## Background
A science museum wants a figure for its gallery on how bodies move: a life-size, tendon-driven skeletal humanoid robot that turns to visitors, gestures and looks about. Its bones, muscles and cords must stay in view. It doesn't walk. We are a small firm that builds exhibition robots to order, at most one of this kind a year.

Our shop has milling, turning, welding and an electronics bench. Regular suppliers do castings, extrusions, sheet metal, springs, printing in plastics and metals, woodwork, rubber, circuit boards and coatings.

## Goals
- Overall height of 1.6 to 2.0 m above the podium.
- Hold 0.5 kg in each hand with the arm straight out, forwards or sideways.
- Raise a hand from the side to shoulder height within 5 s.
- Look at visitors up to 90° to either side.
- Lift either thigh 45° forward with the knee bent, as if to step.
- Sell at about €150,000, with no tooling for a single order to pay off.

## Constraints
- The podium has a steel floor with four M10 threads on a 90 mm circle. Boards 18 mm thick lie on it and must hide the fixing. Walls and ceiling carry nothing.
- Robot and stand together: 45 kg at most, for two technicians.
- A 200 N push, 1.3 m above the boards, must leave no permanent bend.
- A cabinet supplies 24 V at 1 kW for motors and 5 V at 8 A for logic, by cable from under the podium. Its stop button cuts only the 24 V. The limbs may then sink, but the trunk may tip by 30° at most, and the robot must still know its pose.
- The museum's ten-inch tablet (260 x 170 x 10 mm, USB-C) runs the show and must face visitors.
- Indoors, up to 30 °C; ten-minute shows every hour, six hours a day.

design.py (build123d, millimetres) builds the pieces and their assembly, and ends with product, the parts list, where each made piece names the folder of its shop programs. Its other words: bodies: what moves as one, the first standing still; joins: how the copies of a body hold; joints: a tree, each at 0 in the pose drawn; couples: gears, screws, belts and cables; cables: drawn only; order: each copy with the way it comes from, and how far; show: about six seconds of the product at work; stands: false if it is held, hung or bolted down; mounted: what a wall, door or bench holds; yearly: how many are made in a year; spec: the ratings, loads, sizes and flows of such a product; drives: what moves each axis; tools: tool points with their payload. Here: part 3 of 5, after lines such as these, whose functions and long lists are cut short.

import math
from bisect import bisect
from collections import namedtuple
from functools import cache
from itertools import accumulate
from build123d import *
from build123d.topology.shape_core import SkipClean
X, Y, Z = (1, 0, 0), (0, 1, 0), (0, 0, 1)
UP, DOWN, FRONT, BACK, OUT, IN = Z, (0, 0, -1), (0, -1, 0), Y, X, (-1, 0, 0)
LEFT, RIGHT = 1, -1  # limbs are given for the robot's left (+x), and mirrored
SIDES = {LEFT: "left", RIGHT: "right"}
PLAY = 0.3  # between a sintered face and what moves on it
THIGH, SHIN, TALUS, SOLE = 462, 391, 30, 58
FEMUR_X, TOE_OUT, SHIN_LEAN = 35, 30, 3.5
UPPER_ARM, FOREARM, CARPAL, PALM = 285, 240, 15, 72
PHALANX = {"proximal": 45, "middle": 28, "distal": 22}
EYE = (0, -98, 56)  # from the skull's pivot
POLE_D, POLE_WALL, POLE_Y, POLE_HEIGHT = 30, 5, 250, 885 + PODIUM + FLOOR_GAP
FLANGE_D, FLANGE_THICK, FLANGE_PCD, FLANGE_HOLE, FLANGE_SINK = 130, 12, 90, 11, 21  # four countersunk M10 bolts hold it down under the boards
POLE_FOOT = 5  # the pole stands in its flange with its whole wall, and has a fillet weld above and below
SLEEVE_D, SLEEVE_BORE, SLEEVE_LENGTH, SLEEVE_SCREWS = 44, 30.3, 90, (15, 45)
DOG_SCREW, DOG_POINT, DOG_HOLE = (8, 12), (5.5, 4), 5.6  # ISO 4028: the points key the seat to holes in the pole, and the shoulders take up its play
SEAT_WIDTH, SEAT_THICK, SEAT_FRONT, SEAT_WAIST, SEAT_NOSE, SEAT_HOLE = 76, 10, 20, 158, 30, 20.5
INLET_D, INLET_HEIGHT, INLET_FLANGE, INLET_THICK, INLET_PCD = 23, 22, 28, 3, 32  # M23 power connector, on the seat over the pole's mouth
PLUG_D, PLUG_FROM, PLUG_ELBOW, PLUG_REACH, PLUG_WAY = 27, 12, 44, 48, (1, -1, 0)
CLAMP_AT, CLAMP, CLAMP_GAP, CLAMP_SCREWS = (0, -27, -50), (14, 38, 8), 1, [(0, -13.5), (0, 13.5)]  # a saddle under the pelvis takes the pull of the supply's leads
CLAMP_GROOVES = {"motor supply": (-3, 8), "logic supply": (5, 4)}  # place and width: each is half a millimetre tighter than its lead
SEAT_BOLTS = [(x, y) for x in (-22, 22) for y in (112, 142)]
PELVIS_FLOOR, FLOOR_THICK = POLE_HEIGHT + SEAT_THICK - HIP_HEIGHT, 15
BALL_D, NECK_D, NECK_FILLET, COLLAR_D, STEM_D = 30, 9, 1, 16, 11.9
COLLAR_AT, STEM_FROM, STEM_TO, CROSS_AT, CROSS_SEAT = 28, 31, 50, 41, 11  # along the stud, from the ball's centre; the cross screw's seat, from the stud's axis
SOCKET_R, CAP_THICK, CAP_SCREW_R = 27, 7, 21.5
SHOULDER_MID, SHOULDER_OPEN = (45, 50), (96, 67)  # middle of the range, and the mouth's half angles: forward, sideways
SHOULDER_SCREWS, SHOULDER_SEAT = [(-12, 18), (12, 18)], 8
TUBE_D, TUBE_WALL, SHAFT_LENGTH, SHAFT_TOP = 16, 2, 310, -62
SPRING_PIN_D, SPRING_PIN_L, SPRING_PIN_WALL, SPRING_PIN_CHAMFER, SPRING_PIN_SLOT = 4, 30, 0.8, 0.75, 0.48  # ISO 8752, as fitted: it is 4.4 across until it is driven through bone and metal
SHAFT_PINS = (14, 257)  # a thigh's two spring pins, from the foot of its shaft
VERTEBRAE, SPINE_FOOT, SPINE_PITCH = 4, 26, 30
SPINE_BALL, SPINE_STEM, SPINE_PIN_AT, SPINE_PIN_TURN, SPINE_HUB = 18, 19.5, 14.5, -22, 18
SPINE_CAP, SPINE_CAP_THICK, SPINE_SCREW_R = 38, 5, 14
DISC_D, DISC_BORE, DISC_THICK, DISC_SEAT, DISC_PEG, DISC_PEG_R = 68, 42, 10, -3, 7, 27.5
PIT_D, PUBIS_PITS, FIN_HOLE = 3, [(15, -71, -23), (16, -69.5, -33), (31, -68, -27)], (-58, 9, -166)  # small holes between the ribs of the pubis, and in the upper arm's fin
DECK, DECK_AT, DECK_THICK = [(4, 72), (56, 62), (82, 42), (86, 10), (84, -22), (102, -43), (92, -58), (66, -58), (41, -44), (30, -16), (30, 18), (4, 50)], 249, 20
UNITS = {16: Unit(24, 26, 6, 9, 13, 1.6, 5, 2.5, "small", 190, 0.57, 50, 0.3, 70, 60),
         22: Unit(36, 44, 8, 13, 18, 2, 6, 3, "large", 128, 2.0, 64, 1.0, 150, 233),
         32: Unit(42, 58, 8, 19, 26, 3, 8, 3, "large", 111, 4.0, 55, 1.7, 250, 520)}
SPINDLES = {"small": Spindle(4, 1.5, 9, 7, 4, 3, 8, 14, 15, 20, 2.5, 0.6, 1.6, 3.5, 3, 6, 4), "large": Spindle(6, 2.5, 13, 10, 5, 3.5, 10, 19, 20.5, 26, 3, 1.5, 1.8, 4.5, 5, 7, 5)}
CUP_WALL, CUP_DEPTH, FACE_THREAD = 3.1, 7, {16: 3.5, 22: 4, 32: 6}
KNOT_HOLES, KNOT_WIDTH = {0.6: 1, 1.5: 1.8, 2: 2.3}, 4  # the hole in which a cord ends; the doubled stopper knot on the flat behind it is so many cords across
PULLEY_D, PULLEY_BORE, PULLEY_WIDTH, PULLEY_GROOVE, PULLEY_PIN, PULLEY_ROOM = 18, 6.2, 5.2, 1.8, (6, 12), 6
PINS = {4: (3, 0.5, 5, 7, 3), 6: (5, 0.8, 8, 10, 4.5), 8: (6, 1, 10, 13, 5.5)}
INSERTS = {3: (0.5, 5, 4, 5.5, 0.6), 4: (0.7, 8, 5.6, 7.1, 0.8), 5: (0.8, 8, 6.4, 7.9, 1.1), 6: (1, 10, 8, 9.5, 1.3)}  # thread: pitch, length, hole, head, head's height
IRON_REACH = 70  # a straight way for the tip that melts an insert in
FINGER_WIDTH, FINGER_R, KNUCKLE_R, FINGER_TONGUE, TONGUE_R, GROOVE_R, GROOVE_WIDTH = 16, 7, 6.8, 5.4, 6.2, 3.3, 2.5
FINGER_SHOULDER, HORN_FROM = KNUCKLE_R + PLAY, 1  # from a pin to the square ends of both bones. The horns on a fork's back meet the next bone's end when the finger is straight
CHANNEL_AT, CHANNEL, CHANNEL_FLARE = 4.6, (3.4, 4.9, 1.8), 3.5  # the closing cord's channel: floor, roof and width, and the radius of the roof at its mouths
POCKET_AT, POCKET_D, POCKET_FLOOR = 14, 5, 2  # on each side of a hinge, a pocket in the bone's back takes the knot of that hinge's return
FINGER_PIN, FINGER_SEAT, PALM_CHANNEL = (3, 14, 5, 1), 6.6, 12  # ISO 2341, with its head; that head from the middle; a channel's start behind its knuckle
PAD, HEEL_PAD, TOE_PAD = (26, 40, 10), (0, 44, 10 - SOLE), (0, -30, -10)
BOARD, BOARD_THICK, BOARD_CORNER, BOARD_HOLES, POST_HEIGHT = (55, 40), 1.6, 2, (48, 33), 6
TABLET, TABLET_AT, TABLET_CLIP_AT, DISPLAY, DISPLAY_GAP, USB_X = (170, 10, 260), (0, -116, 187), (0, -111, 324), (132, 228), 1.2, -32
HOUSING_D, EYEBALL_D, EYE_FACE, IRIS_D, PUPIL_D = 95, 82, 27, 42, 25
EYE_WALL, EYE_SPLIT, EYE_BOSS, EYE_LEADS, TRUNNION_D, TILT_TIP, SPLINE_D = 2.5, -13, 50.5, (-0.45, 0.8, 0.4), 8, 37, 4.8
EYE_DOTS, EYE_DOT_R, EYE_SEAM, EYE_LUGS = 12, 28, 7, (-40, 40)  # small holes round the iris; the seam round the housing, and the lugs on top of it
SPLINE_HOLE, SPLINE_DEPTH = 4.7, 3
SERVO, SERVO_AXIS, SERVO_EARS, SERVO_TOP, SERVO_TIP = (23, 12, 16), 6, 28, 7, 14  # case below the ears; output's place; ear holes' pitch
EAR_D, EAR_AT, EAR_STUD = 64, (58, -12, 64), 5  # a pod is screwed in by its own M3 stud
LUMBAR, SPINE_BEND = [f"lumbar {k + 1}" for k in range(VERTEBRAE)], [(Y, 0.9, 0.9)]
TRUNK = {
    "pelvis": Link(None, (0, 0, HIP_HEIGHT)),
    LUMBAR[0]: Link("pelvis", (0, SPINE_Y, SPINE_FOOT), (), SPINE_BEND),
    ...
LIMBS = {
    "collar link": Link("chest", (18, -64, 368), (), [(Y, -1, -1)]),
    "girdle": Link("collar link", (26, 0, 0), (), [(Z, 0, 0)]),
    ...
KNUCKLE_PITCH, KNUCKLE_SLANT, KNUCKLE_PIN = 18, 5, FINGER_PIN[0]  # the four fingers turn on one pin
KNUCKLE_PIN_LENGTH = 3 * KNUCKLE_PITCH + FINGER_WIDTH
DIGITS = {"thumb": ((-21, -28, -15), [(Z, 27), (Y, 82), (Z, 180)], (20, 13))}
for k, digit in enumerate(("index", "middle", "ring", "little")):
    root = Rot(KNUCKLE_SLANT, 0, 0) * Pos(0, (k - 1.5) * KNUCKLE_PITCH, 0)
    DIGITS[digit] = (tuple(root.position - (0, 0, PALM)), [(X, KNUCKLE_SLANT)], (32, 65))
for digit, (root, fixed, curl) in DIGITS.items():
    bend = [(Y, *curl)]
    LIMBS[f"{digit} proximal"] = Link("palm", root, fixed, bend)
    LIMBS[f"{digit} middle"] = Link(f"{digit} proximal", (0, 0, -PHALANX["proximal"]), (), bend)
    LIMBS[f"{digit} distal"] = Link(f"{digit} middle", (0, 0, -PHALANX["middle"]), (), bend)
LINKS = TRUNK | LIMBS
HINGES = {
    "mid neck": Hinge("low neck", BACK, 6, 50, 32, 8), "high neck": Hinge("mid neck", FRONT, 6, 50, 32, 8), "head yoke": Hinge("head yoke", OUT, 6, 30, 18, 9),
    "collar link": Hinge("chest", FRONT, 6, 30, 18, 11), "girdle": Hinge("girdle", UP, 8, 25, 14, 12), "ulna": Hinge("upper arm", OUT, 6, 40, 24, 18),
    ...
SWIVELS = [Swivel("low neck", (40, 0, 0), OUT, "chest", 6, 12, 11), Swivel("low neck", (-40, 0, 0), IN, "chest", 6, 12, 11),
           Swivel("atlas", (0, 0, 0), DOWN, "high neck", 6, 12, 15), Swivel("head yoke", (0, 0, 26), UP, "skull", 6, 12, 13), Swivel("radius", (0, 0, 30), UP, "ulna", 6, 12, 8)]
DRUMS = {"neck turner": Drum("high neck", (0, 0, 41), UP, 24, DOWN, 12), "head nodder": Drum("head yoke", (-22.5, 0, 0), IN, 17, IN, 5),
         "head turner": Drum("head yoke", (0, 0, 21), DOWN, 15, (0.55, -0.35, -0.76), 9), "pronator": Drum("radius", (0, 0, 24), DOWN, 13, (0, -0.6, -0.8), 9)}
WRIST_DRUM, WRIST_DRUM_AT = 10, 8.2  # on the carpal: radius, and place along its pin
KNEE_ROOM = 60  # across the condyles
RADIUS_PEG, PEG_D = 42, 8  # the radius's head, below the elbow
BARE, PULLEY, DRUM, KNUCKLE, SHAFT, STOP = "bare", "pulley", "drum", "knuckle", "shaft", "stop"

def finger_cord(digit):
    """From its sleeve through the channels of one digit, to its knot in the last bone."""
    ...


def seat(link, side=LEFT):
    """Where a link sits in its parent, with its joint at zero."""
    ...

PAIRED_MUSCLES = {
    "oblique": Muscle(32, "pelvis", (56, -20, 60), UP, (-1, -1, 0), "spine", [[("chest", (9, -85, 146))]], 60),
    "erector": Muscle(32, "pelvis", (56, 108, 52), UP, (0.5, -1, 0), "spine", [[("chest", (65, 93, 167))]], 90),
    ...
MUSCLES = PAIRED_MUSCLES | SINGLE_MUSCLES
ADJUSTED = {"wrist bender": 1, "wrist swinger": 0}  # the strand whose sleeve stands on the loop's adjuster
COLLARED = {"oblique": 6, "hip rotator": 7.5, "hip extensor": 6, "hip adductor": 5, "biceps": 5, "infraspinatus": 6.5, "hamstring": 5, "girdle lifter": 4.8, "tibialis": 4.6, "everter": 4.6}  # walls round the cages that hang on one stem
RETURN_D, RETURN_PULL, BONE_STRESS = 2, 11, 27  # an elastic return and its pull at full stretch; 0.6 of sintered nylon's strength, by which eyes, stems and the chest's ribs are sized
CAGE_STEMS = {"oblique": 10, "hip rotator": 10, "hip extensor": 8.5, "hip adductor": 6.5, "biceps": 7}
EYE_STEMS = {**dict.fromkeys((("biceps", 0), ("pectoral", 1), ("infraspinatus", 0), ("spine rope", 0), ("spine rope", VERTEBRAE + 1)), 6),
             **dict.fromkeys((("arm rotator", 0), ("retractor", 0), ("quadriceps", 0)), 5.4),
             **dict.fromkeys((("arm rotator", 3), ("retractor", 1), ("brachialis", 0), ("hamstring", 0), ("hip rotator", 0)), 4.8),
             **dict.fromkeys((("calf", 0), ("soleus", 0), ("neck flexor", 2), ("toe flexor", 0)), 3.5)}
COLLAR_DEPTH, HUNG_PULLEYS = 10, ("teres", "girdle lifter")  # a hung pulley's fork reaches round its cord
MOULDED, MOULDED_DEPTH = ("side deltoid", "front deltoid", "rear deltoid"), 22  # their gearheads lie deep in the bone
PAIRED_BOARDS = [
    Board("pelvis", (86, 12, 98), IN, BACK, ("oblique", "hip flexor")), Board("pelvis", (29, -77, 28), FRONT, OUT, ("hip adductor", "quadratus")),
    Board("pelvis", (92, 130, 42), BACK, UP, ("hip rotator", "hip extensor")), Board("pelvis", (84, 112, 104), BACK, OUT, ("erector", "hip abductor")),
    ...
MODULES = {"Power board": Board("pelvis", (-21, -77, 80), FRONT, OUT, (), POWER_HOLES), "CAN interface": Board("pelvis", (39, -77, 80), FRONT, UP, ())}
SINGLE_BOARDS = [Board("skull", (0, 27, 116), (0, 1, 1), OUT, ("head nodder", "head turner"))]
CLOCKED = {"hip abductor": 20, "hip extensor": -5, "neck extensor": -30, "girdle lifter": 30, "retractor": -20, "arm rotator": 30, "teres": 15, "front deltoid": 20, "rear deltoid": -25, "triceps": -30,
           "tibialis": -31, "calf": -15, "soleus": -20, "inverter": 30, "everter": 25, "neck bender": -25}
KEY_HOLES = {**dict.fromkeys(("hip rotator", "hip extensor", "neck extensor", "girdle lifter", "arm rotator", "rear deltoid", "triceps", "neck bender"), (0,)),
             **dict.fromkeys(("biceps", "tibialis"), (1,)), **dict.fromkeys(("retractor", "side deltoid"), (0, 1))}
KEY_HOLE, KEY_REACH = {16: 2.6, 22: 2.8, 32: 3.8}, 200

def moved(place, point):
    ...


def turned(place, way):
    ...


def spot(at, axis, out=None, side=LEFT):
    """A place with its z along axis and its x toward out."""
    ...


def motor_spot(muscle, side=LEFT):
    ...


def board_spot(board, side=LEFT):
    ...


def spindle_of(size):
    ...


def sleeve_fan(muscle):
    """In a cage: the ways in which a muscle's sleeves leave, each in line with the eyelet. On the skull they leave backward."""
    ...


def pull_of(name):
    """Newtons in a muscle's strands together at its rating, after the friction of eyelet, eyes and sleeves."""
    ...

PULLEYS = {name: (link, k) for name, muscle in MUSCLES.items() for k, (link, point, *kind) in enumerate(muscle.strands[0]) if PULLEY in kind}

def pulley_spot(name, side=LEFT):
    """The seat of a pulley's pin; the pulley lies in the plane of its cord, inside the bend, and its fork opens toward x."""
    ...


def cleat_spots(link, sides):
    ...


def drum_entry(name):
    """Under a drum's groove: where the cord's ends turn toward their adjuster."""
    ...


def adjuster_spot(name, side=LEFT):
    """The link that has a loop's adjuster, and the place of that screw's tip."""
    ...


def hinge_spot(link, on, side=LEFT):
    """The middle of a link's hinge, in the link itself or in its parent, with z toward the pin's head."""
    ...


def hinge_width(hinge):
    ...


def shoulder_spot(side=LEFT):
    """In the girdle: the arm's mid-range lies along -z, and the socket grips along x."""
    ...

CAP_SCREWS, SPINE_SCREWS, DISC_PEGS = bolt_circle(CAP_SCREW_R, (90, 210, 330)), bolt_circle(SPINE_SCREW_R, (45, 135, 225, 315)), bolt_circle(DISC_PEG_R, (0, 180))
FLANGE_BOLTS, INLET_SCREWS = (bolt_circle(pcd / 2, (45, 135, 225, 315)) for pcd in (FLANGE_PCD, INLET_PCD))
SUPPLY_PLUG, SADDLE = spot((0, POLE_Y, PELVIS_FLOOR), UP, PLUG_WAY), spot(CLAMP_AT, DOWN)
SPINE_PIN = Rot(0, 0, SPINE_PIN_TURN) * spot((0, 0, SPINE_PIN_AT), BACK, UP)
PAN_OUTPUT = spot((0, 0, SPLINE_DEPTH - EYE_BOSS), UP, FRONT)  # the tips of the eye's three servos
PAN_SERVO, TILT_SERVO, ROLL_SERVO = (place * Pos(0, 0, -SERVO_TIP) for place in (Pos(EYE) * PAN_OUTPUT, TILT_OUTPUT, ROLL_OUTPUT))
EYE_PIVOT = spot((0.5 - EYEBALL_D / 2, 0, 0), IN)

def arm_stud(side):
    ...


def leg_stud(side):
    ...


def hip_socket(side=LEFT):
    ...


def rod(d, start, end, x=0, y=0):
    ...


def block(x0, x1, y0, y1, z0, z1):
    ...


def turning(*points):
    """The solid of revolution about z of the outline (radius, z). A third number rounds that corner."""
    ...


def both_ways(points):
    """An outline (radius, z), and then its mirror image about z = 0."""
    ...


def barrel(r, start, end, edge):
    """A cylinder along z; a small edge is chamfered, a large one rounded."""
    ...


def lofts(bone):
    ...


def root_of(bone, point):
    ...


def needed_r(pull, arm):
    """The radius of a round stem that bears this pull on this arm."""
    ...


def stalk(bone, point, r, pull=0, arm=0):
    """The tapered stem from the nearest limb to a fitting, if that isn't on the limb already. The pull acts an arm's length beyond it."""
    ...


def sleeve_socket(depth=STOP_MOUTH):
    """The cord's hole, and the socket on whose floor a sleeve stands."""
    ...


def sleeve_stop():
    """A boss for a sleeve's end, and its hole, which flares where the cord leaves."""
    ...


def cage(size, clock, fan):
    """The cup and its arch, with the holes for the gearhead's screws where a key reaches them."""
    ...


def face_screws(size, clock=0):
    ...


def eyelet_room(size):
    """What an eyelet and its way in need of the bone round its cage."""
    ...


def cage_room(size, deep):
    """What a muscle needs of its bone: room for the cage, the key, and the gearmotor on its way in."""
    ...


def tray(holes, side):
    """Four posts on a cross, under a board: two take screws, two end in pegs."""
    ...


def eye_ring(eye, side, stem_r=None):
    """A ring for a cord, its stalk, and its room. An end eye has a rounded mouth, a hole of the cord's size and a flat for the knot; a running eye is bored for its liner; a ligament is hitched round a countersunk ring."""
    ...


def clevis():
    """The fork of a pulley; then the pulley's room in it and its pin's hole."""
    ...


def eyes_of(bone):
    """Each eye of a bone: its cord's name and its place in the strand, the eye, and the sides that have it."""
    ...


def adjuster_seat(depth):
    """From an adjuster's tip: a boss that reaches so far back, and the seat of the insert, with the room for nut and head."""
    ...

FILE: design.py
def insert_seat(thread, far):
    """(Radius, z) of an insert's hole, up to z = 0. Its head stops in a counterbore: on the far face of a fork, or else under the screw's shoulder."""
    _, length, hole, head, high = INSERTS[thread]
    if far:
        return [(0, -length - IRON_REACH), (head / 2 + 0.2, -length - IRON_REACH), (head / 2 + 0.2, high - length), (hole / 2, high - length), (hole / 2, 0)]
    return [(0, -length - 3), (hole / 2, -length - 3), (hole / 2, -high), (head / 2 + 0.2, -high), (head / 2 + 0.2, 0)]


def insert_room(thread, reach=1):
    """An open seat for an insert, and the way to it."""
    r = INSERTS[thread][3] / 2 + 0.2
    return turning(*insert_seat(thread, False)[:-1], (r, reach), (0, reach))


def pin_room(d, length, far=True):
    """From the insert's end: its seat, the shoulder's bore and the head's spot face."""
    thread, pitch, insert, head, high = PINS[d]
    return turning(*insert_seat(thread, far), ((d + PLAY) / 2, 0), ((d + PLAY) / 2, length - 0.6), ((d + PLAY) / 2 + 0.4, length - 0.2),
                   (head / 2 + 0.5, length - 0.2), (head / 2 + 0.5, length + 3 * high), (0, length + 3 * high))


def fittings(bone):
    """What is grown on a bone (stalks, forks, tongues, hubs), what is taken out of it, what is then set in (cages, trays, eyes), and the holes for the key."""
    more, less, set_in, keys = [], [], [], []
    both = (LEFT, RIGHT) if bone in TRUNK else (LEFT,)
    for name, muscle in MUSCLES.items():
        for side in (both if name in PAIRED_MUSCLES else (LEFT,)) if muscle.link == bone else ():
            place = motor_spot(muscle, side)
            middle = moved(place, (0, 0, -2))
            toward = root_of(bone, middle)[0] - middle
            axis = turned(place, Z)
            stem_r = CAGE_STEMS.get(name) or max(4.2, needed_r(pull_of(name), 0.6 * muscle.size))
            more += stalk(bone, middle + (toward - axis * toward.dot(axis)).normalized() * (muscle.size / 2 - 2), stem_r, pull_of(name), muscle.size)
            more += [place * Pos(-6, 0) * barrel(muscle.size / 2 + 5.2, -MOULDED_DEPTH, -1, 3.5)] if name in MOULDED else []
            more += [place * barrel(muscle.size / 2 + COLLARED[name], -COLLAR_DEPTH, UNITS[muscle.size].plate - 0.5, 2)] if name in COLLARED else []
            less += [place * cage_room(muscle.size, COLLAR_DEPTH if name in COLLARED else CUP_DEPTH), place * eyelet_room(muscle.size)]
            clock = side * CLOCKED.get(name, 0)
            keys += [place * rod(KEY_HOLE[muscle.size], 8, KEY_REACH, *face_screws(muscle.size, clock)[::side][k]) for k in KEY_HOLES.get(name, ())]
            set_in.append(place * cage(muscle.size, clock, sleeve_fan(muscle)))
        for number, (link, point, kind, way) in ((k, strand[0]) for k, strand in enumerate(muscle.strands) if STOP in strand[0] and strand[0][0] == bone != "palm"):
            for place in (spot(point, way, None, side) for side in both):
                boss, hole = adjuster_seat(1) if ADJUSTED.get(name) == number else sleeve_stop()
                more += [place * boss, *stalk(bone, moved(place, (0, 0, 1.8)), 2.8, pull_of(name))]
                less.append(place * hole)
    for board in PAIRED_BOARDS + SINGLE_BOARDS + list(MODULES.values()):
        for side in (both if board in PAIRED_BOARDS else (LEFT,)) if board.link == bone else ():
            place = board_spot(board, side)
            more += stalk(bone, moved(place, (0, 0, -POST_HEIGHT)), 3.2)
            set_in.append(place * tray(board.holes, side))
    for ring, stem, hole in (eye_ring(eye, side, EYE_STEMS.get(key)) for key, eye, sides in eyes_of(bone) for side in both if side in sides):
        more, less, set_in = more + stem, less + [hole], set_in + [ring]
    for place in cleat_spots(bone, both):
        more.append(place * barrel(4.6, -15.5, 0.5, 1))
        less.append(place * turning((0, -14), (1.2, -14), (1.2, 0), (3.4, 0), (3.4, 9), (0, 9)))
    for name, side in [(name, side) for name, (link, k) in PULLEYS.items() if link == bone for side in SIDES]:
        place, (fork, room) = pulley_spot(name, side), clevis()
        more += [*(place * solid for solid in fork), *stalk(bone, moved(place, (-PULLEY_D / 2 - 4.5, 0, PULLEY_ROOM / 2)), 5.6, pull_of(name), PULLEY_D)]
        less += [place * hollow for hollow in room]
    for link, hinge in HINGES.items():
        for side in (both if link in LIMBS else (LEFT,)) if bone in (link, LINKS[link].parent) else ():
            place, half, tongue = hinge_spot(link, bone, side), hinge_width(hinge) / 2, hinge.tongue / 2
            if bone == hinge.fork:
                more.append(place * barrel(hinge.r, -half, half, min(0.3 * hinge.r, half - tongue - 2)))
                less += [place * rod(2.6 * hinge.r + 2, -tongue - PLAY, tongue + PLAY), place * Pos(0, 0, half - hinge.length) * pin_room(hinge.d, hinge.length)]
            else:
                more.append(place * barrel(hinge.r - 0.4, -tongue + 0.05, tongue - 0.05, 1))
                less += [place * rod(hinge.d + PLAY, -half, half), place * rod(2 * hinge.r + 3, tongue, half + 8), place * rod(2 * hinge.r + 3, -half - 4, -tongue)]
    for swivel in SWIVELS:
        place, insert = spot(swivel.seat, swivel.head), PINS[swivel.d][2]
        if bone == swivel.base:
            more.append(place * barrel(swivel.r, -insert - 0.5, 0, 1))
            less += [place * pin_room(swivel.d, swivel.length, False), place * rod(2 * swivel.r + 1.5, 0.02, swivel.length + 1)]
        if bone == swivel.rider:
            place = (seat(bone).inverse() if LINKS[bone].parent == swivel.base else seat(swivel.base)) * place
            more.append(place * barrel(swivel.r, PLAY / 2, swivel.length - 0.1, 1.5))
            less += [place * pin_room(swivel.d, swivel.length, False), place * rod(2 * swivel.r + 12, -insert - 2, PLAY / 2 - 0.02)]
    for name, (_, at, axis, r, _, reach) in ((name, each) for name, each in DRUMS.items() if each.link == bone):
        place, tip, (boss, hole) = spot(at, axis, FRONT), adjuster_spot(name)[1], adjuster_seat(reach - 3)
        more += [place * barrel(r + 1.2, -4, 4, 0.8), tip * boss]
        less.append(place * Rot(0, 0, 90) * turning((r + 1.5, -2.2), (r - 0.6, -0.8), (r - 0.6, 0.8), (r + 1.5, 2.2), (r + 7, 2.2), (r + 7, -2.2)))
        less += [tip * hole, tip * rod(1.8, -reach, 0), spot(drum_entry(name), FRONT, (1, 0, 1)) * turning((0, -1.2), (1.2, -1.2), (1.2, 1), (1.9, 4.5), (0, 4.5))]
    return more, less, set_in, keys


def socket():
    """The cup of a ball joint, below z = 0, and what is taken out of the bone for ball, cap and screws."""
    cup = turning((0, 1), (SOCKET_R, 1), (SOCKET_R, -9), (SOCKET_R - 4, -15), (SOCKET_R - 13, -21), (0, -22))
    return cup, [Solid.make_sphere((BALL_D + PLAY) / 2), rod(2 * SOCKET_R + 6, 0, 30), *[rod(2.4, -8, 1, x, y) for x, y in CAP_SCREWS]]


def spine_seat():
    """Round a spine's ball, the bone below it: the disc's seat with the hub for the cap; then the room above them, the ball's cup and the screws' pilots."""
    r, hub = DISC_D / 2, SPINE_CAP / 2
    return (turning((0, DISC_SEAT - 11), (r - 6, DISC_SEAT - 11), (r, DISC_SEAT - 5), (r, DISC_SEAT + 1), (hub + 3, 1), (0, 1)),
            [Rot(0, 0, 20) * turning((0, 0), (hub, 0), (hub + 1.5, DISC_SEAT), (r + 4, DISC_SEAT), (r + 4, 40), (0, 40)), Solid.make_sphere((SPINE_BALL + PLAY) / 2), *(rod(2.4, -9, 1, x, y) for x, y in SPINE_SCREWS)])

def spine_foot():
    """Round a spine's ball, the bone above it, which stands on the disc; then the room under it, the stem's bore and the pin's hole; then the pegs by which it twists the disc."""
    r, under, bore, hub = DISC_D / 2, DISC_SEAT + DISC_THICK, STEM_D / 2 + 0.1, SPINE_HUB / 2
    room = turning((0, -12), (r + 3, -12), (r + 3, under), (DISC_BORE / 2, under), (DISC_BORE / 2 - 2, under + 3.4), (hub + 1, under + 3.4), (hub, under), (bore + 0.5, under), (bore, under + 0.5), (bore, SPINE_STEM), (0, SPINE_STEM))
    return (Rot(0, 0, 70) * turning((0, under - 1), (r, under - 1), (r, under + 3), (r - 5.5, under + 8), (r - 6.5, under + 11), (0, under + 11)), [Rot(0, 0, 10) * room, SPINE_PIN * rod(SPRING_PIN_D, -r, r)],
            [Pos(x, y) * barrel(DISC_PEG / 2, under - 5, under + 1, 0.8) for x, y in DISC_PEGS])


def stud_room():
    """Along a ball stud from the ball's centre: room for the socket, the stem's bore, and the cross screw's hole along y."""
    return [turning((0, 0), (24, 0), (24, STEM_FROM), (STEM_D / 2 + 0.6, STEM_FROM), (STEM_D / 2 + 0.1, STEM_FROM + 0.5), (STEM_D / 2 + 0.1, STEM_TO + 1), (0, STEM_TO + 1)),
            spot((0, 0, CROSS_AT), Y) * turning((0, 0), (2.25, 0), (2.25, CROSS_SEAT), (4, CROSS_SEAT), (4, 34), (0, 34))]


def apart(shapes):
    """The shapes in lots that don't touch among themselves."""
    lots = []
    for shape in shapes:
        box = shape.bounding_box(optimal=False)
        lot = next((lot for lot in lots if not any(box.overlaps(other) for other, _ in lot)), None)
        lots.append([(box, shape)]) if lot is None else lot.append((box, shape))
    return [[shape for _, shape in lot] for lot in lots]


def bone(name, more=(), less=(), last=(), pegs=()):
    """A bone: its lofts, what is grown on them, the rooms and seats, the cages, trays and eyes, and the last holes."""
    grown, taken, set_in, keys = fittings(name)
    with BuildPart() as part, SkipClean():
        for shapes, mode in ((lofts(name), Mode.ADD), ([*grown, *more], Mode.ADD), ([*taken, *less], Mode.SUBTRACT), ([*set_in, *pegs], Mode.ADD), ([*keys, *last], Mode.SUBTRACT)):
            for lot in apart(shapes):
                add(lot, clean=False, mode=mode)
    return Part([max(part.solids(), key=lambda solid: len(solid.faces()))])  # less the crumbs that a room cuts off


# ---------------------------------------------------------------- Stand

def make_pole():
    with BuildPart() as pole:
        with BuildSketch(Plane.XY.offset(POLE_FOOT)):
            Circle(POLE_D / 2)
            Circle(POLE_D / 2 - POLE_WALL, mode=Mode.SUBTRACT)
        extrude(amount=POLE_HEIGHT - POLE_FOOT)
        with Locations(*[spot((0, POLE_D / 2, POLE_HEIGHT - SLEEVE_LENGTH + z), Y) for z in SLEEVE_SCREWS]):
            Hole(DOG_HOLE / 2, 2 * POLE_WALL)
    return pole.part


def make_pole_flange():
    with BuildPart() as flange:
        with BuildSketch():
            Circle(FLANGE_D / 2)
            Circle(SLEEVE_BORE / 2, mode=Mode.SUBTRACT)
        extrude(amount=FLANGE_THICK)
        with Locations(*[(x, y, FLANGE_THICK) for x, y in FLANGE_BOLTS]):
            CounterSinkHole(FLANGE_HOLE / 2, FLANGE_SINK / 2, counter_sink_angle=90)
    return flange.part


def make_pole_sleeve():
    with BuildPart() as sleeve:
        add(turning((SLEEVE_BORE / 2 + 1, 0), (SLEEVE_D / 2 - 0.5, 0), (SLEEVE_D / 2, 0.5), (SLEEVE_D / 2, SLEEVE_LENGTH), (SLEEVE_BORE / 2, SLEEVE_LENGTH), (SLEEVE_BORE / 2, 1)))
        with Locations(*[spot((0, SLEEVE_D / 2, z), Y) for z in SLEEVE_SCREWS]):
            Cylinder(DOG_SCREW[0] / 2, SLEEVE_D / 2, mode=Mode.SUBTRACT)  # M8
    return sleeve.part


def make_seat_plate():
    with BuildPart() as plate:
        with BuildSketch():
            with BuildLine():
                Polyline((SEAT_NOSE, POLE_Y), (SEAT_WIDTH / 2, SEAT_WAIST), (SEAT_WIDTH / 2, SEAT_FRONT), (-SEAT_WIDTH / 2, SEAT_FRONT), (-SEAT_WIDTH / 2, SEAT_WAIST), (-SEAT_NOSE, POLE_Y))
                ThreePointArc((-SEAT_NOSE, POLE_Y), (0, POLE_Y + SEAT_NOSE), (SEAT_NOSE, POLE_Y))
            make_face()
            with Locations((0, POLE_Y)):
                Circle(SEAT_HOLE / 2, mode=Mode.SUBTRACT)  # the supply comes up the pole
                with Locations(*INLET_SCREWS):
                    Circle(1.5, mode=Mode.SUBTRACT)  # M3
            with Locations(*SEAT_BOLTS):
                Circle(4, mode=Mode.SUBTRACT)  # M8
        extrude(amount=SEAT_THICK)
    return plate.part


def clamp_grooves():
    """Half of each lies in the saddle, and half in its seat."""
    half = CLAMP[0] / 2
    return [spot((0, y, 0), X, Y) * turning(*both_ways([(0, half + 1), (d / 2 + 1.2, half + 1), (d / 2, half - 1.5)])) for y, d in CLAMP_GROOVES.values()]


def clamp_block(height):
    with BuildPart() as half:
        with BuildSketch(Plane.XY.offset(CLAMP_GAP / 2)):
            RectangleRounded(*CLAMP[:2], 5)
        extrude(amount=height)
    return half.part.solid()


def make_cable_clamp():
    with BuildPart() as saddle:
        add(clamp_block(CLAMP[2]))
        add(clamp_grooves(), mode=Mode.SUBTRACT)
        with Locations(*CLAMP_SCREWS):
            Hole(2.25)
    return saddle.part


def make_supply_socket():
    with BuildPart() as inlet:
        with BuildSketch():
            RectangleRounded(INLET_FLANGE, INLET_FLANGE, 2.5)
            with Locations(*INLET_SCREWS):
                Circle(1.6, mode=Mode.SUBTRACT)
        extrude(amount=INLET_THICK)
        add([rod(INLET_D, 0, INLET_HEIGHT), rod(SEAT_HOLE - 0.5, -4, 0)])
    return inlet.part


def make_supply_plug():
    """Coupling nut, elbow, and the gland that grips the leads."""
    r = PLUG_D / 2
    with BuildPart() as plug:
        add(turning((0, INLET_HEIGHT), (INLET_D / 2, INLET_HEIGHT), (INLET_D / 2, PLUG_FROM), (r, PLUG_FROM, 1), (r, 29, 1), (r - 3.5, 29), (r - 3.5, PLUG_ELBOW), (0, PLUG_ELBOW)))
        add(spot((0, 0, PLUG_ELBOW), X, UP) * turning((0, -r - 2), (r - 1.5, -r - 2, 4), (r - 1.5, PLUG_REACH - 16, 1), (r - 4, PLUG_REACH - 16), (r - 4, PLUG_REACH, 2), (0, PLUG_REACH)))
        with BuildSketch(Plane.YZ.offset(PLUG_REACH - 13)), Locations((0, PLUG_ELBOW)):
            RegularPolygon(11, 6, major_radius=False)
        extrude(amount=9)
    return plug.part


# ---------------------------------------------------------------- Trunk

def make_pelvis():
    (cup, hollows), (sacrum, rooms), sockets = socket(), spine_seat(), [hip_socket(side) for side in SIDES]
    with BuildPart() as floor:
        with BuildSketch(Plane.XY.offset(PELVIS_FLOOR)):
            with Locations((0, (SEAT_FRONT + SEAT_WAIST) / 2)):
                RectangleRounded(SEAT_WIDTH - 2, SEAT_WAIST - SEAT_FRONT, 14)
        extrude(amount=FLOOR_THICK)
        fillet(floor.faces().sort_by(Axis.Z)[-1].edges(), 4)
    bolts = [Pos(x, y, PELVIS_FLOOR) * turning((0, -1), (4.5, -1), (4.5, FLOOR_THICK - 0.4), (8.5, FLOOR_THICK - 0.4), (8.5, 45), (0, 45)) for x, y in SEAT_BOLTS]
    under = block(-SEAT_WIDTH, SEAT_WIDTH, SEAT_FRONT - 2, POLE_Y, PELVIS_FLOOR - 20, PELVIS_FLOOR)
    saddle = [SADDLE * hollow for hollow in (*clamp_grooves(), *(Pos(x, y, -CLAMP_GAP / 2) * insert_room(4) for x, y in CLAMP_SCREWS))]
    return bone("pelvis", [floor.part.solid(), seat(LUMBAR[0]) * sacrum, Pos(CLAMP_AT) * clamp_block(15), *(place * cup for place in sockets)],
                [under, *bolts, *saddle, *(spot(at, FRONT, None, side) * rod(PIT_D, -3, 3) for at in PUBIS_PITS for side in SIDES), *(seat(LUMBAR[0]) * room for room in rooms), *(place * hollow for place in sockets for hollow in hollows)])


def stud_outline():
    """(Radius, z) of a ball stud from its ball to its tip."""
    return [(NECK_D / 2, math.sqrt(BALL_D ** 2 - NECK_D ** 2) / 2), (NECK_D / 2, COLLAR_AT - 3), (COLLAR_D / 2, COLLAR_AT), (COLLAR_D / 2, STEM_FROM), (STEM_D / 2, STEM_FROM),
            (STEM_D / 2, STEM_TO - 1), (STEM_D / 2 - 1, STEM_TO)]


def make_ball_stud():
    with BuildPart() as stud:
        with BuildSketch(Plane.XZ) as outline:
            with BuildLine():
                Polyline(*stud_outline(), (0, STEM_TO), (0, -BALL_D / 2))
                ThreePointArc((0, -BALL_D / 2), (BALL_D / 2, 0), stud_outline()[0])
            make_face()
            fillet([corner for corner in outline.vertices() if abs(corner.X - NECK_D / 2) < 0.01], NECK_FILLET)
        revolve(axis=Axis.Z)
        with Locations(spot((0, 0, CROSS_AT), Y)):
            Cylinder(2, COLLAR_D, mode=Mode.SUBTRACT)  # M4
    return stud.part


def make_socket_cap():
    with BuildPart() as cap:
        Cylinder(SOCKET_R, CAP_THICK, align=(Align.CENTER, Align.CENTER, Align.MIN))
        fillet(cap.edges().sort_by(Axis.Z)[-1], 2)
        Sphere((BALL_D + PLAY) / 2, mode=Mode.SUBTRACT)
        with Locations(*CAP_SCREWS):
            Hole(1.6)
    return cap.part


def make_spine_stud():
    neck = (STEM_D / 2, math.sqrt(SPINE_BALL ** 2 - STEM_D ** 2) / 2)
    with BuildPart() as stud:
        with BuildSketch(Plane.XZ):
            with BuildLine():
                Polyline(neck, (STEM_D / 2, SPINE_STEM - 0.5), (STEM_D / 2 - 0.5, SPINE_STEM), (0, SPINE_STEM), (0, -SPINE_BALL / 2))
                ThreePointArc((0, -SPINE_BALL / 2), (SPINE_BALL / 2, 0), neck)
            make_face()
        revolve(axis=Axis.Z)
        with Locations(spot((0, 0, SPINE_PIN_AT), Y)):
            Cylinder(SPRING_PIN_D / 2, SPINE_BALL, mode=Mode.SUBTRACT)
    return stud.part


def make_spine_cap():
    with BuildPart() as cap:
        Cylinder(SPINE_CAP / 2, SPINE_CAP_THICK, align=(Align.CENTER, Align.CENTER, Align.MIN))
        chamfer(cap.edges().sort_by(Axis.Z)[-1], 0.8)
        Sphere((SPINE_BALL + PLAY) / 2, mode=Mode.SUBTRACT)
        with Locations(*SPINE_SCREWS):
            Hole(1.6)
    return cap.part


def make_lumbar_vertebra():
    (foot, hollows, pegs), (top, rooms), above = spine_foot(), spine_seat(), Pos(0, 0, SPINE_PITCH)
    return bone(LUMBAR[0], [foot, above * top], [*hollows, *(above * room for room in rooms)], pegs=pegs)


def make_spine_disc():
    with BuildPart() as disc:
        with BuildSketch():
            Circle(DISC_D / 2)
            Circle(DISC_BORE / 2, mode=Mode.SUBTRACT)
            with Locations(*DISC_PEGS):
                Circle(DISC_PEG / 2 + 0.1, mode=Mode.SUBTRACT)
        extrude(amount=DISC_THICK)
    return disc.part


def make_chest():
    (foot, hollows, pegs), ball, (x, y, z), (wide, thick, high) = spine_foot(), Pos(LINKS["chest"].pivot), TABLET_AT, TABLET
    tablet = block(-wide / 2 - PLAY, wide / 2 + PLAY, y - thick / 2 - PLAY, y + thick / 2 + 0.1, z - high / 2, z + high)
    clip = spot(TABLET_CLIP_AT, FRONT)
    pilot = clip * turning((0, -12), (1.2, -12), (1.2, -0.05), (12, -0.05), (12, 9), (0, 9))
    with BuildPart() as deck:
        with BuildSketch(Plane.XY.offset(DECK_AT)) as outline:
            Polygon(*DECK[::-1], align=None)
            fillet(outline.vertices(), 6)
        extrude(amount=DECK_THICK)
        fillet(deck.edges().filter_by(Axis.Z, reverse=True), 4)
        mirror(about=Plane.YZ)
    buttresses = [pulley_spot("girdle lifter", side) * barrel(11, PULLEY_ROOM + 0.5, PULLEY_ROOM + 16, 4) for side in SIDES]
    return bone("chest", [*deck.solids(), *buttresses, ball * foot, clip * barrel(7, -24, 0, 1)], [*(ball * hollow for hollow in hollows), tablet, pilot], pegs=[ball * peg for peg in pegs])


def make_tablet_clip():
    with BuildPart() as clip:
        with BuildSketch(Plane.YZ):
            Polygon((0, -7), (0, 7), (-6, 7), (-6, 4), (-TABLET[1] - 3.5, -3), (-TABLET[1] - 3.5, -10), (-TABLET[1] - 0.5, -10), (-TABLET[1] - 0.5, -7), align=None)
        extrude(amount=9, both=True)
        add(spot((0, 0, 0), FRONT) * turning((0, -1), (1.6, -1), (1.6, 4), (3.2, 4), (3.2, 20), (0, 20)), mode=Mode.SUBTRACT)
    return clip.part


# ---------------------------------------------------------------- Neck and head

def make_low_neck():
    return bone("low neck")


def make_mid_neck():
    return bone("mid neck")


def make_high_neck():
    return bone("high neck", [], [rod(5, -10, 12)])  # a way for the key


def make_atlas():
    return bone("atlas")


def make_head_yoke():
    return bone("head yoke")


def servo_holes():
    middle = SERVO_AXIS - SERVO[0] / 2
    return [(middle - SERVO_EARS / 2, 0), (middle + SERVO_EARS / 2, 0)]


def servo_seat():
    """A block round a servo, and its pocket, ear recess and pilot holes."""
    (length, width, depth), (far, _), (near, _) = SERVO, *servo_holes()
    solid = block(far - 5, near + 5, -width / 2 - 3, width / 2 + 3, -depth - 2, 0.5)
    return solid.fillet(3, solid.edges().filter_by(Axis.Z)), [
        block(SERVO_AXIS - length - PLAY, SERVO_AXIS + PLAY, -width / 2 - PLAY, width / 2 + PLAY, -depth - 8, 1), block(far - 2.8, near + 2.8, -width / 2 - 0.6, width / 2 + 0.6, 0, 30),
        *[rod(1.8, -6, 1, x, y) for x, y in servo_holes()]]


def make_skull():
    solid, hollows = servo_seat()
    ears = [spot(EAR_AT, OUT, None, side) for side in SIDES]
    seats = [ear * turning(*insert_seat(3, False), (EAR_D / 2 + 1, 0), (EAR_D / 2 + 1, 12), (0, 12)) for ear in ears]
    return bone("skull", [PAN_SERVO * solid, *(ear * barrel(12, -7.5, 4, 1.5) for ear in ears)],
                [*(PAN_SERVO * hollow for hollow in hollows), Pos(EYE) * Solid.make_sphere(HOUSING_D / 2 + 4.2), *seats, PAN_SERVO * spot((0, 0, -8), X) * rod(6, 0, 20),
                 rod(4.2, 90, 130)])  # the servo shows through the eye's bracket; the last is a way for the key


def spline_socket():
    """From the tip of a servo's output: the socket, drilled to size, in which the spline cuts its own teeth, and its screw's hole."""
    return turning((0, -4), (SPLINE_HOLE / 2, -4), (SPLINE_HOLE / 2, 0), (1.15, 0.6 * (SPLINE_HOLE / 2 - 1.15)), (1.15, 4), (2.3, 4), (2.3, 20), (0, 20))


def make_eye_housing():
    r, bore = HOUSING_D / 2, EYEBALL_D / 2 + 1
    with BuildPart() as housing:
        with BuildSketch():
            with BuildLine():
                Polyline((r - 4, 19), (bore, 19), (bore, -15), (r - 3, -15))
                ThreePointArc((r - 3, -15), (r, 0), (r - 4, 19))
            make_face()
        revolve(axis=Axis.Y)
        add(spot((0, EYE_SEAM, 0), BACK, UP) * turning((r - 1.3, -0.4), (r + 1, -0.4), (r + 1, 0.4), (r - 1.3, 0.4)), mode=Mode.SUBTRACT)
        add([spot((0, 0, 0), way) * barrel(8, bore + 0.1, EYE_BOSS, 1.5) for way in (OUT, IN, DOWN)])
        add([Rot(0, angle, 0) * barrel(4.5, r - 3, EYE_BOSS, 1.5) for angle in EYE_LUGS])
        add(PAN_OUTPUT * spline_socket(), mode=Mode.SUBTRACT)
        with Locations((0, 0, r)):
            Cylinder(2.5, 20, mode=Mode.SUBTRACT)  # for the key
        with Locations((r, 0, 0)):
            Box(14, TRUNNION_D + 0.2, TRUNNION_D + 0.2, mode=Mode.SUBTRACT)
        add(EYE_PIVOT * pin_room(4, 10, False), mode=Mode.SUBTRACT)
    return housing.part


def make_eyeball():
    r, (solid, hollows) = EYEBALL_D / 2, servo_seat()
    with BuildPart() as inside:
        add([ROLL_SERVO * solid, block(7, r, EYE_SPLIT + 2.5, r, -SERVO[1] / 2 - 3, -SERVO[1] / 2 - 0.05), spot((0, 0, 0), IN) * rod(11, r - 8, r)])
        Sphere(r - 1, mode=Mode.INTERSECT)
    with BuildPart() as ball:
        Sphere(r)
        Sphere(r - EYE_WALL, mode=Mode.SUBTRACT)
        add(inside.part)
        add(block(-r, r, -r, EYE_SPLIT, -r, r), mode=Mode.SUBTRACT)
        add([*(ROLL_SERVO * hollow for hollow in hollows), EYE_PIVOT * insert_room(3, 2), spot((0, 0, 0), OUT) * rod(TRUNNION_D + PLAY, r - 5, r + 1)], mode=Mode.SUBTRACT)
        add(TILT_SERVO * block(-SERVO_EARS, SERVO_EARS / 2, -SERVO[1] / 2 - 2, SERVO[1] / 2 + 0.05, -SERVO[2] - 2.3, 1 - SERVO[2] / 2), mode=Mode.SUBTRACT)
        add(spot((0, 0, 0), EYE_LEADS) * rod(9, r - 6, r + 1), mode=Mode.SUBTRACT)
    return ball.part


def make_eye_face():
    """Along its z, which looks out of the eye."""
    r = EYEBALL_D / 2
    rim, lip = math.sqrt(r * r - EYE_SPLIT ** 2), math.sqrt((r - EYE_WALL) ** 2 - EYE_SPLIT ** 2) - 0.15
    with BuildPart() as face:
        with BuildSketch(Plane.XZ):
            with BuildLine():
                Polyline((rim, -EYE_SPLIT), (lip, -EYE_SPLIT), (lip, -EYE_SPLIT - 2), (lip - 2, -EYE_SPLIT - 2), (lip - 5, EYE_FACE - 7), (IRIS_D / 2 - 3, EYE_FACE - 7), (IRIS_D / 2 - 3, EYE_FACE - 4),
                         (IRIS_D / 2 + 0.1, EYE_FACE - 4), (IRIS_D / 2 + 0.1, EYE_FACE + 1))
                Spline((IRIS_D / 2 + 0.1, EYE_FACE + 1), (r - 10, EYE_FACE - 0.5), (r - 5.5, EYE_FACE - 6), (rim, -EYE_SPLIT))
            make_face()
        revolve(axis=Axis.Z)
        with Locations((0, 0, EYE_FACE + 2)), PolarLocations(EYE_DOT_R, EYE_DOTS, start_angle=180 / EYE_DOTS):
            Hole(0.8, 4)
    return face.part


def make_iris():
    with BuildPart() as iris:
        add(turning((PUPIL_D / 2 + PLAY, 0), (IRIS_D / 2, 0), (IRIS_D / 2, 5), (IRIS_D / 2 - 2, 5), (PUPIL_D / 2 + PLAY, 1.5)))
    return iris.part


def make_eye_trunnion():
    with BuildPart() as trunnion:
        add([rod(TRUNNION_D - 0.1, -SPLINE_DEPTH, 6), block(-TRUNNION_D / 2, TRUNNION_D / 2, -TRUNNION_D / 2, TRUNNION_D / 2, 5, EYE_BOSS - TILT_TIP)])
        add(spline_socket(), mode=Mode.SUBTRACT)
    return trunnion.part


def make_camera_mount():
    with BuildPart() as mount:
        add(turning((0, -SPLINE_DEPTH), (5, -SPLINE_DEPTH), (6.4, 0), (6.4, 12), (5.05, 12), (5.05, 7), (0, 7)))
        add(spline_socket(), mode=Mode.SUBTRACT)
    return mount.part


def make_camera():
    with BuildPart() as camera:
        with BuildSketch(Plane.XZ):
            with BuildLine():
                Polyline((0, 19), (0, 0), (5, 0), (5, 6), (PUPIL_D / 2, 8), (PUPIL_D / 2, 17), (PUPIL_D / 2 - 2, 17), (PUPIL_D / 2 - 2, 16))
                RadiusArc((PUPIL_D / 2 - 2, 16), (0, 19), -20)
            make_face()
        revolve(axis=Axis.Z)
    return camera.part


def make_servo_case():
    (length, width, depth), middle = SERVO, SERVO_AXIS - SERVO[0] / 2
    with BuildPart() as case:
        add([block(SERVO_AXIS - length, SERVO_AXIS, -width / 2, width / 2, -depth, SERVO_TOP), block(middle - 16, middle + 16, -width / 2, width / 2, 0, 2), rod(11, 0, SERVO_TIP - 3.5)])
        add([rod(SPLINE_D + 0.1, SERVO_TIP - 6, SERVO_TIP), *(rod(2.4, -1, 3, x, y) for x, y in servo_holes())], mode=Mode.SUBTRACT)
    return case.part


def make_servo_output():
    with BuildPart() as output:
        add(turning((0, SERVO_TIP - 6), (SPLINE_D / 2, SERVO_TIP - 6), (SPLINE_D / 2, SERVO_TIP), (1, SERVO_TIP), (1, SERVO_TIP - 5), (0, SERVO_TIP - 5)))
    return output.part


def make_ear_speaker():
    r = EAR_D / 2
    with BuildPart() as ear:
        with BuildSketch(Plane.XZ):
            with BuildLine():
                Polyline((0, 24), (0, -EAR_STUD), (1.5, -EAR_STUD), (1.5, 0), (r - 3, 0), (r, 3), (r, 9), (r - 2, 10), (r - 2, 12))
                ThreePointArc((r - 2, 12), (r / 2, 21), (0, 24))
            make_face()
        revolve(axis=Axis.Z)
    return ear.part


# ---------------------------------------------------------------- Arms

def other_side(left):
    return left.mirror(Plane.YZ)


@cache
def make_left_collar_link():
    return bone("collar link")


def make_right_collar_link():
    return other_side(make_left_collar_link())


def shoulder_socket():
    """Two shallow cups that face each other along x, and the bridge between them; then the room for ball and neck."""
    forward, sideways = SHOULDER_OPEN
    wide, deep = 40 * math.tan(math.radians(sideways)), 40
    mouth = Solid.revolve(Face(Wire.make_polygon([(2, 0, -1), (wide, 0, -deep), (-wide, 0, -deep), (-2, 0, -1)])).rotate(Axis.X, -forward), 2 * forward, Axis.X)
    cup = spot((0, 0, 0), X, DOWN) * turning((0, -21), (12, -20), (22, -14), (SOCKET_R, -8), (SOCKET_R, 8), (22, 14), (12, 20), (0, 21))
    return cup, [mouth, Rot(10, 80, 0) * Solid.make_sphere((BALL_D + PLAY) / 2)]


@cache
def make_left_girdle():
    """Collarbone and shoulder blade; the blade floats behind the back shell."""
    place, (cup, hollows) = shoulder_spot(), shoulder_socket()
    half = spot((0, 0, 0), IN) * rod(2 * SOCKET_R + 2, 0, 45)
    seats = [spot((0.5, y, z), IN) * turning(*insert_seat(4, True)[:-1], (INSERTS[4][2] / 2, 1), (0, 1)) for y, z in SHOULDER_SCREWS]
    return bone("girdle", [place * cup.cut(hollows[0])], [place * shape for shape in (half, hollows[1], *seats)])


def make_right_girdle():
    return other_side(make_left_girdle())


def make_shoulder_cap():
    cup, hollows = shoulder_socket()
    with BuildPart() as cap:
        add(cup)
        add([*hollows, block(0, 30, -30, 30, -30, 30)], mode=Mode.SUBTRACT)
        add([spot((0, y, z), IN) * turning((0, -1), (2.25, -1), (2.25, SHOULDER_SEAT), (4.8, SHOULDER_SEAT), (4.8, 22), (0, 22)) for y, z in SHOULDER_SCREWS], mode=Mode.SUBTRACT)
    return cap.part


@cache
def make_left_upper_arm():
    lips = [motor_spot(MUSCLES[name], LEFT) * block(0.8, 9, -15.5, 15.5, -MOULDED_DEPTH - 1, -CUP_DEPTH + 0.6) for name in MOULDED]  # the cradles end bluntly
    return bone("upper arm", [], [*lips, spot(FIN_HOLE, (-0.6, -0.4, 0.7)) * rod(PIT_D, -9, 9), *(arm_stud(LEFT) * hollow for hollow in stud_room())])


def make_right_upper_arm():
    return other_side(make_left_upper_arm())


@cache
def make_left_ulna():
    below = -RADIUS_PEG
    return bone("ulna", [barrel(9, below - 1, below + 13, 1.2)], [turning((0, below - 20), (12.2, below - 20), (12.2, below), (PEG_D / 2 + 0.6, below), (PEG_D / 2 + PLAY / 2, below + 0.6), (PEG_D / 2 + PLAY / 2, below + 10), (0, below + 10))])


def make_right_ulna():
    return other_side(make_left_ulna())


@cache
def make_left_radius():
    top = FOREARM - RADIUS_PEG - PLAY
    return bone("radius", [barrel(9, top - 9, top, 1.5), turning((0, top - 1), (PEG_D / 2, top - 1), (PEG_D / 2, top + 7), (PEG_D / 2 - 1, top + 8), (0, top + 8))],
                [turning((PEG_D / 2 + 0.05, top - 0.05), (16, top - 0.05), (16, top + 9), (PEG_D / 2 + 0.05, top + 9))])


def make_right_radius():
    return other_side(make_left_radius())


def make_carpal():
    place, r = spot((0, WRIST_DRUM_AT, 0), BACK, DOWN), WRIST_DRUM
    return bone("carpal", [place * barrel(r + 0.9, -1.7, 1.6, 0.5)], [place * Rot(0, 0, 180) * turning((r - 0.4, -0.4), (r + 1.05, -0.9), (r + 1.05, 0.9), (r - 0.4, 0.4))])


def knuckle_fork(length, end):
    """About its pin: a round bone of this length that ends in a fork, with the two horns that stop the next bone."""
    half, r = (FINGER_TONGUE + PLAY) / 2, FINGER_R
    with BuildPart() as fork:
        add(Rot(0, 0, 50) * turning((0, -FINGER_SHOULDER), (r, -FINGER_SHOULDER), (r, length, end) if end else (r, length), (0, length)))
        add(block(-r - 1, HORN_FROM, -r - 1, r + 1, -r - 1, 0), mode=Mode.SUBTRACT)
        add(spot((0, 0, 0), Y, (1, 0, 1)) * barrel(KNUCKLE_R, -FINGER_WIDTH / 2, FINGER_WIDTH / 2, 1))
        add(block(-r - 1, r + 1, -half, half, -r - 1, FINGER_SHOULDER), mode=Mode.SUBTRACT)
    return fork.part.solid()


def knuckle_hole(headed=True):
    """The hole in a fork in which its pin is glued. The head sinks in on either side, since the bones serve both hands."""
    r, head = FINGER_PIN[0] / 2 + 0.05, FINGER_PIN[2] / 2 + 0.2
    return spot((0, 0, 0), FRONT) * (turning(*both_ways([(0, 12), (head, 12), (head, FINGER_SEAT), (r + 0.3, FINGER_SEAT), (r, FINGER_SEAT - 0.3)])) if headed else rod(2 * r, -8.9, 8.9))


def cord_channel(low, high, mouths=(True, True)):
    """For a digit's closing cord. At a mouth the roof curves away, so that the cord of a bent finger meets no edge."""
    (floor, roof, width), run = CHANNEL, CHANNEL_FLARE * math.sin(math.radians(45))
    with BuildPart() as channel:
        with BuildSketch(Plane.XZ):
            with BuildLine():
                Line((-floor, low), (-floor, high))
                Line((-roof, low + run * mouths[0]), (-roof, high - run * mouths[1]))
                for z, way, flared in zip((low, high), (-1, 1), mouths):
                    lip = (-roof - (CHANNEL_FLARE - run) * flared, z)
                    Line((-floor, z), lip)
                    if flared:
                        TangentArc((-roof, z - way * run), lip, tangent=(0, way))
            make_face()
        extrude(amount=width / 2, both=True)
    return channel.part.solid()


def return_anchor(way):
    """From a hinge's pin, up or down the bone: the hole for its return, and the pocket for that cord's knot."""
    return [rod(KNOT_HOLES[RETURN_D], *sorted((way * (FINGER_SHOULDER - 0.5), way * POCKET_AT)), CHANNEL_AT), spot((0, 0, way * POCKET_AT), X) * rod(POCKET_D, POCKET_FLOOR, 2 * FINGER_R)]


@cache
def make_left_palm():
    roots, stops = [seat(f"{digit} proximal") for digit in DIGITS], [spot(point, way) for _, point, _, way in (finger_cord(digit)[0] for digit in DIGITS)]
    with BuildPart() as swing:  # room for the carpal's horns
        with BuildSketch(Plane.YZ):
            Polygon((-28, 4), (-28, -13.5), (-9, -7.5), (9, -7.5), (28, -13.5), (28, 4), align=None)
        extrude(amount=4.4, both=True)
    fork, half = knuckle_fork(POCKET_AT + 8, 5), (FINGER_TONGUE + PLAY) / 2
    hollows = [block(-9, 9, -half, half, -9, FINGER_SHOULDER), cord_channel(FINGER_SHOULDER, PALM_CHANNEL + 0.5, (True, False)), *return_anchor(1)]
    return bone("palm", [*(root * fork for root in roots), *(stop * sleeve_stop()[0] for stop in stops)],
                [swing.part.solid(), *(stop * turning((0, -0.6), (0.7, -0.6), *sleeve_socket(16)) for stop in stops), *(root * hollow for root in roots for hollow in (knuckle_hole(root is roots[0]), *hollows))])


def make_right_palm():
    return other_side(make_left_palm())


def make_knuckle_pin():
    with BuildPart() as pin:
        Cylinder(KNUCKLE_PIN / 2, KNUCKLE_PIN_LENGTH)
    return pin.part


def phalanx(name):
    """A finger bone: a grooved tongue at its root, a fork or the pad at its end, the closing cord's channel in front, and the anchors of the returns in its back."""
    length, start, r = PHALANX[name], -FINGER_SHOULDER, FINGER_R
    end = Pos(0, 0, -length)
    if name == "distal":
        body = Rot(0, 0, 50) * turning((0, start), (r, start), (r, -length - 5.6, r - 1), (0, -length - 5.6))
        hollows = [cord_channel(start - 3, start, (False, True)), rod(KNOT_HOLES[SPINDLES["small"].cord], -POCKET_AT, start - 2, -CHANNEL_AT), spot((0, 0, -POCKET_AT), IN) * rod(4, 3, 2 * r)]
    else:
        body = end * knuckle_fork(length + start, 0)
        hollows = [cord_channel(-length - start, start), *(end * hollow for hollow in (knuckle_hole(), *return_anchor(1)))]
    with BuildPart() as part:
        add(body)
        for radius, near, far in ((GROOVE_R, -GROOVE_WIDTH, GROOVE_WIDTH), (TONGUE_R, GROOVE_WIDTH, FINGER_TONGUE), (TONGUE_R, -FINGER_TONGUE, -GROOVE_WIDTH)):
            with BuildSketch(Plane.XZ.offset(near / 2)):
                Circle(radius)
                Rectangle(2 * radius, FINGER_SHOULDER, align=(Align.CENTER, Align.MAX))
                Circle((FINGER_PIN[0] + PLAY) / 2, mode=Mode.SUBTRACT)
            extrude(amount=(far - near) / 2)
        for hollow in (*return_anchor(-1), *hollows):
            add(hollow, mode=Mode.SUBTRACT)
    return part.part


def make_proximal_phalanx():
    return phalanx("proximal")


def make_middle_phalanx():
    return phalanx("middle")


def make_distal_phalanx():
    return phalanx("distal")


# ---------------------------------------------------------------- Legs

def shaft_pins():
    """From the foot of a thigh's shaft: the spring pins, which set the knee's toe-out and back the glue."""
    return [spot((0, 0, z), BACK) for z in SHAFT_PINS]


def shaft_bore(floor, mouth):
    """A bone's socket for the thigh's shaft, with its lead-in."""
    r, way = TUBE_D / 2 + 0.1, math.copysign(1, mouth - floor)
    return turning((0, floor), (r, floor), (r, mouth - 0.8 * way), (r + 0.8, mouth), (r + 0.8, mouth + 20 * way), (0, mouth + 20 * way))


@cache
def make_left_thigh_head():
    stud, shaft = leg_stud(LEFT), Pos(FEMUR_X, 0, SHAFT_TOP - SHAFT_LENGTH)
    return bone("thigh head", [stud * barrel(13, STEM_FROM - 1, STEM_TO + 3, 2)], [*(stud * hollow for hollow in stud_room()), Pos(FEMUR_X, 0) * shaft_bore(SHAFT_TOP, -137)],
                [shaft * shaft_pins()[1] * rod(SPRING_PIN_D, -20, 20)])


def make_right_thigh_head():
    return other_side(make_left_thigh_head())

def make_thigh_shaft():
    with BuildPart() as shaft:
        with BuildSketch():
            Circle(TUBE_D / 2)
            Circle(TUBE_D / 2 - TUBE_WALL, mode=Mode.SUBTRACT)
        extrude(amount=SHAFT_LENGTH)
        with Locations(*shaft_pins()):
            Cylinder(SPRING_PIN_D / 2, 2 * TUBE_D, mode=Mode.SUBTRACT)
    return shaft.part


@cache
def make_left_thigh():
    """The knee end of the thigh."""
    foot = THIGH + SHAFT_TOP - SHAFT_LENGTH
    return bone("thigh", [], [shaft_bore(foot, 165), shaft_bore(200, 256)], [Pos(0, 0, foot) * Rot(0, 0, -TOE_OUT) * shaft_pins()[0] * rod(SPRING_PIN_D, -20, 20)])


def make_right_thigh():
    return other_side(make_left_thigh())


@cache
def make_left_shin():
    half, knee = HINGES["shin"].tongue / 2, spot((0, 0, 0), X)
    return bone("shin", [], [knee * rod(KNEE_ROOM, *span) for span in ((half + 0.02, 40), (-40, -half - 0.02))])


def make_right_shin():
    return other_side(make_left_shin())


def make_talus():
    return bone("talus")


def pad_seat():
    """A flat for a sole pad, whose top is z = 0, and the room under it."""
    with BuildPart() as flat:
        with BuildSketch():
            SlotOverall(PAD[1] - 2, PAD[0] - 2, rotation=90)
        extrude(amount=4)
        fillet(flat.faces().sort_by(Axis.Z)[-1].edges(), 2.5)
    return Pos(0, 0, -0.5) * flat.part.solid(), block(-20, 20, -PAD[1] / 2 - 1, PAD[1] / 2 + 8, -15, 0)


@cache
def make_left_foot():
    flat, under = pad_seat()
    return bone("foot", [Pos(HEEL_PAD) * flat], [Pos(HEEL_PAD) * under])


def make_right_foot():
    return other_side(make_left_foot())


def make_toe():
    flat, under = pad_seat()
    return bone("inner toe", [Pos(TOE_PAD) * flat], [Pos(TOE_PAD) * Rot(0, 0, 180) * under])


def make_sole_pad():
    with BuildPart() as pad:
        with BuildSketch():
            SlotOverall(PAD[1], PAD[0], rotation=90)
        extrude(amount=PAD[2])
    return pad.part


# ---------------------------------------------------------------- Muscles

def make_gearmotor(size):
    """Gearhead, motor and encoder, behind the face at z = 0."""
    unit, shaft, r = UNITS[size], spindle_of(size).shaft / 2 + 0.03, size / 2
    joint, back = -unit.gear, -unit.gear - unit.can
    with BuildPart() as motor:
        add(turning((0, -6), (shaft, -6), (shaft, 1.5), (unit.pilot / 2, 1.5), (unit.pilot / 2, 0), (r - 0.3, 0), (r, -0.3), (r, joint + 1), (r - 0.6, joint + 0.6), (r - 0.6, joint), (r, joint - 0.4),
                    (r, back + 0.5), (r - 0.5, back), (r - 2, back), (r - 2, back - unit.encoder), (0, back - unit.encoder)))
        with Locations((0, -unit.pcd / 2), (0, unit.pcd / 2)):
            Cylinder(unit.screw / 2, 2 * FACE_THREAD[size], mode=Mode.SUBTRACT)
    return motor.part
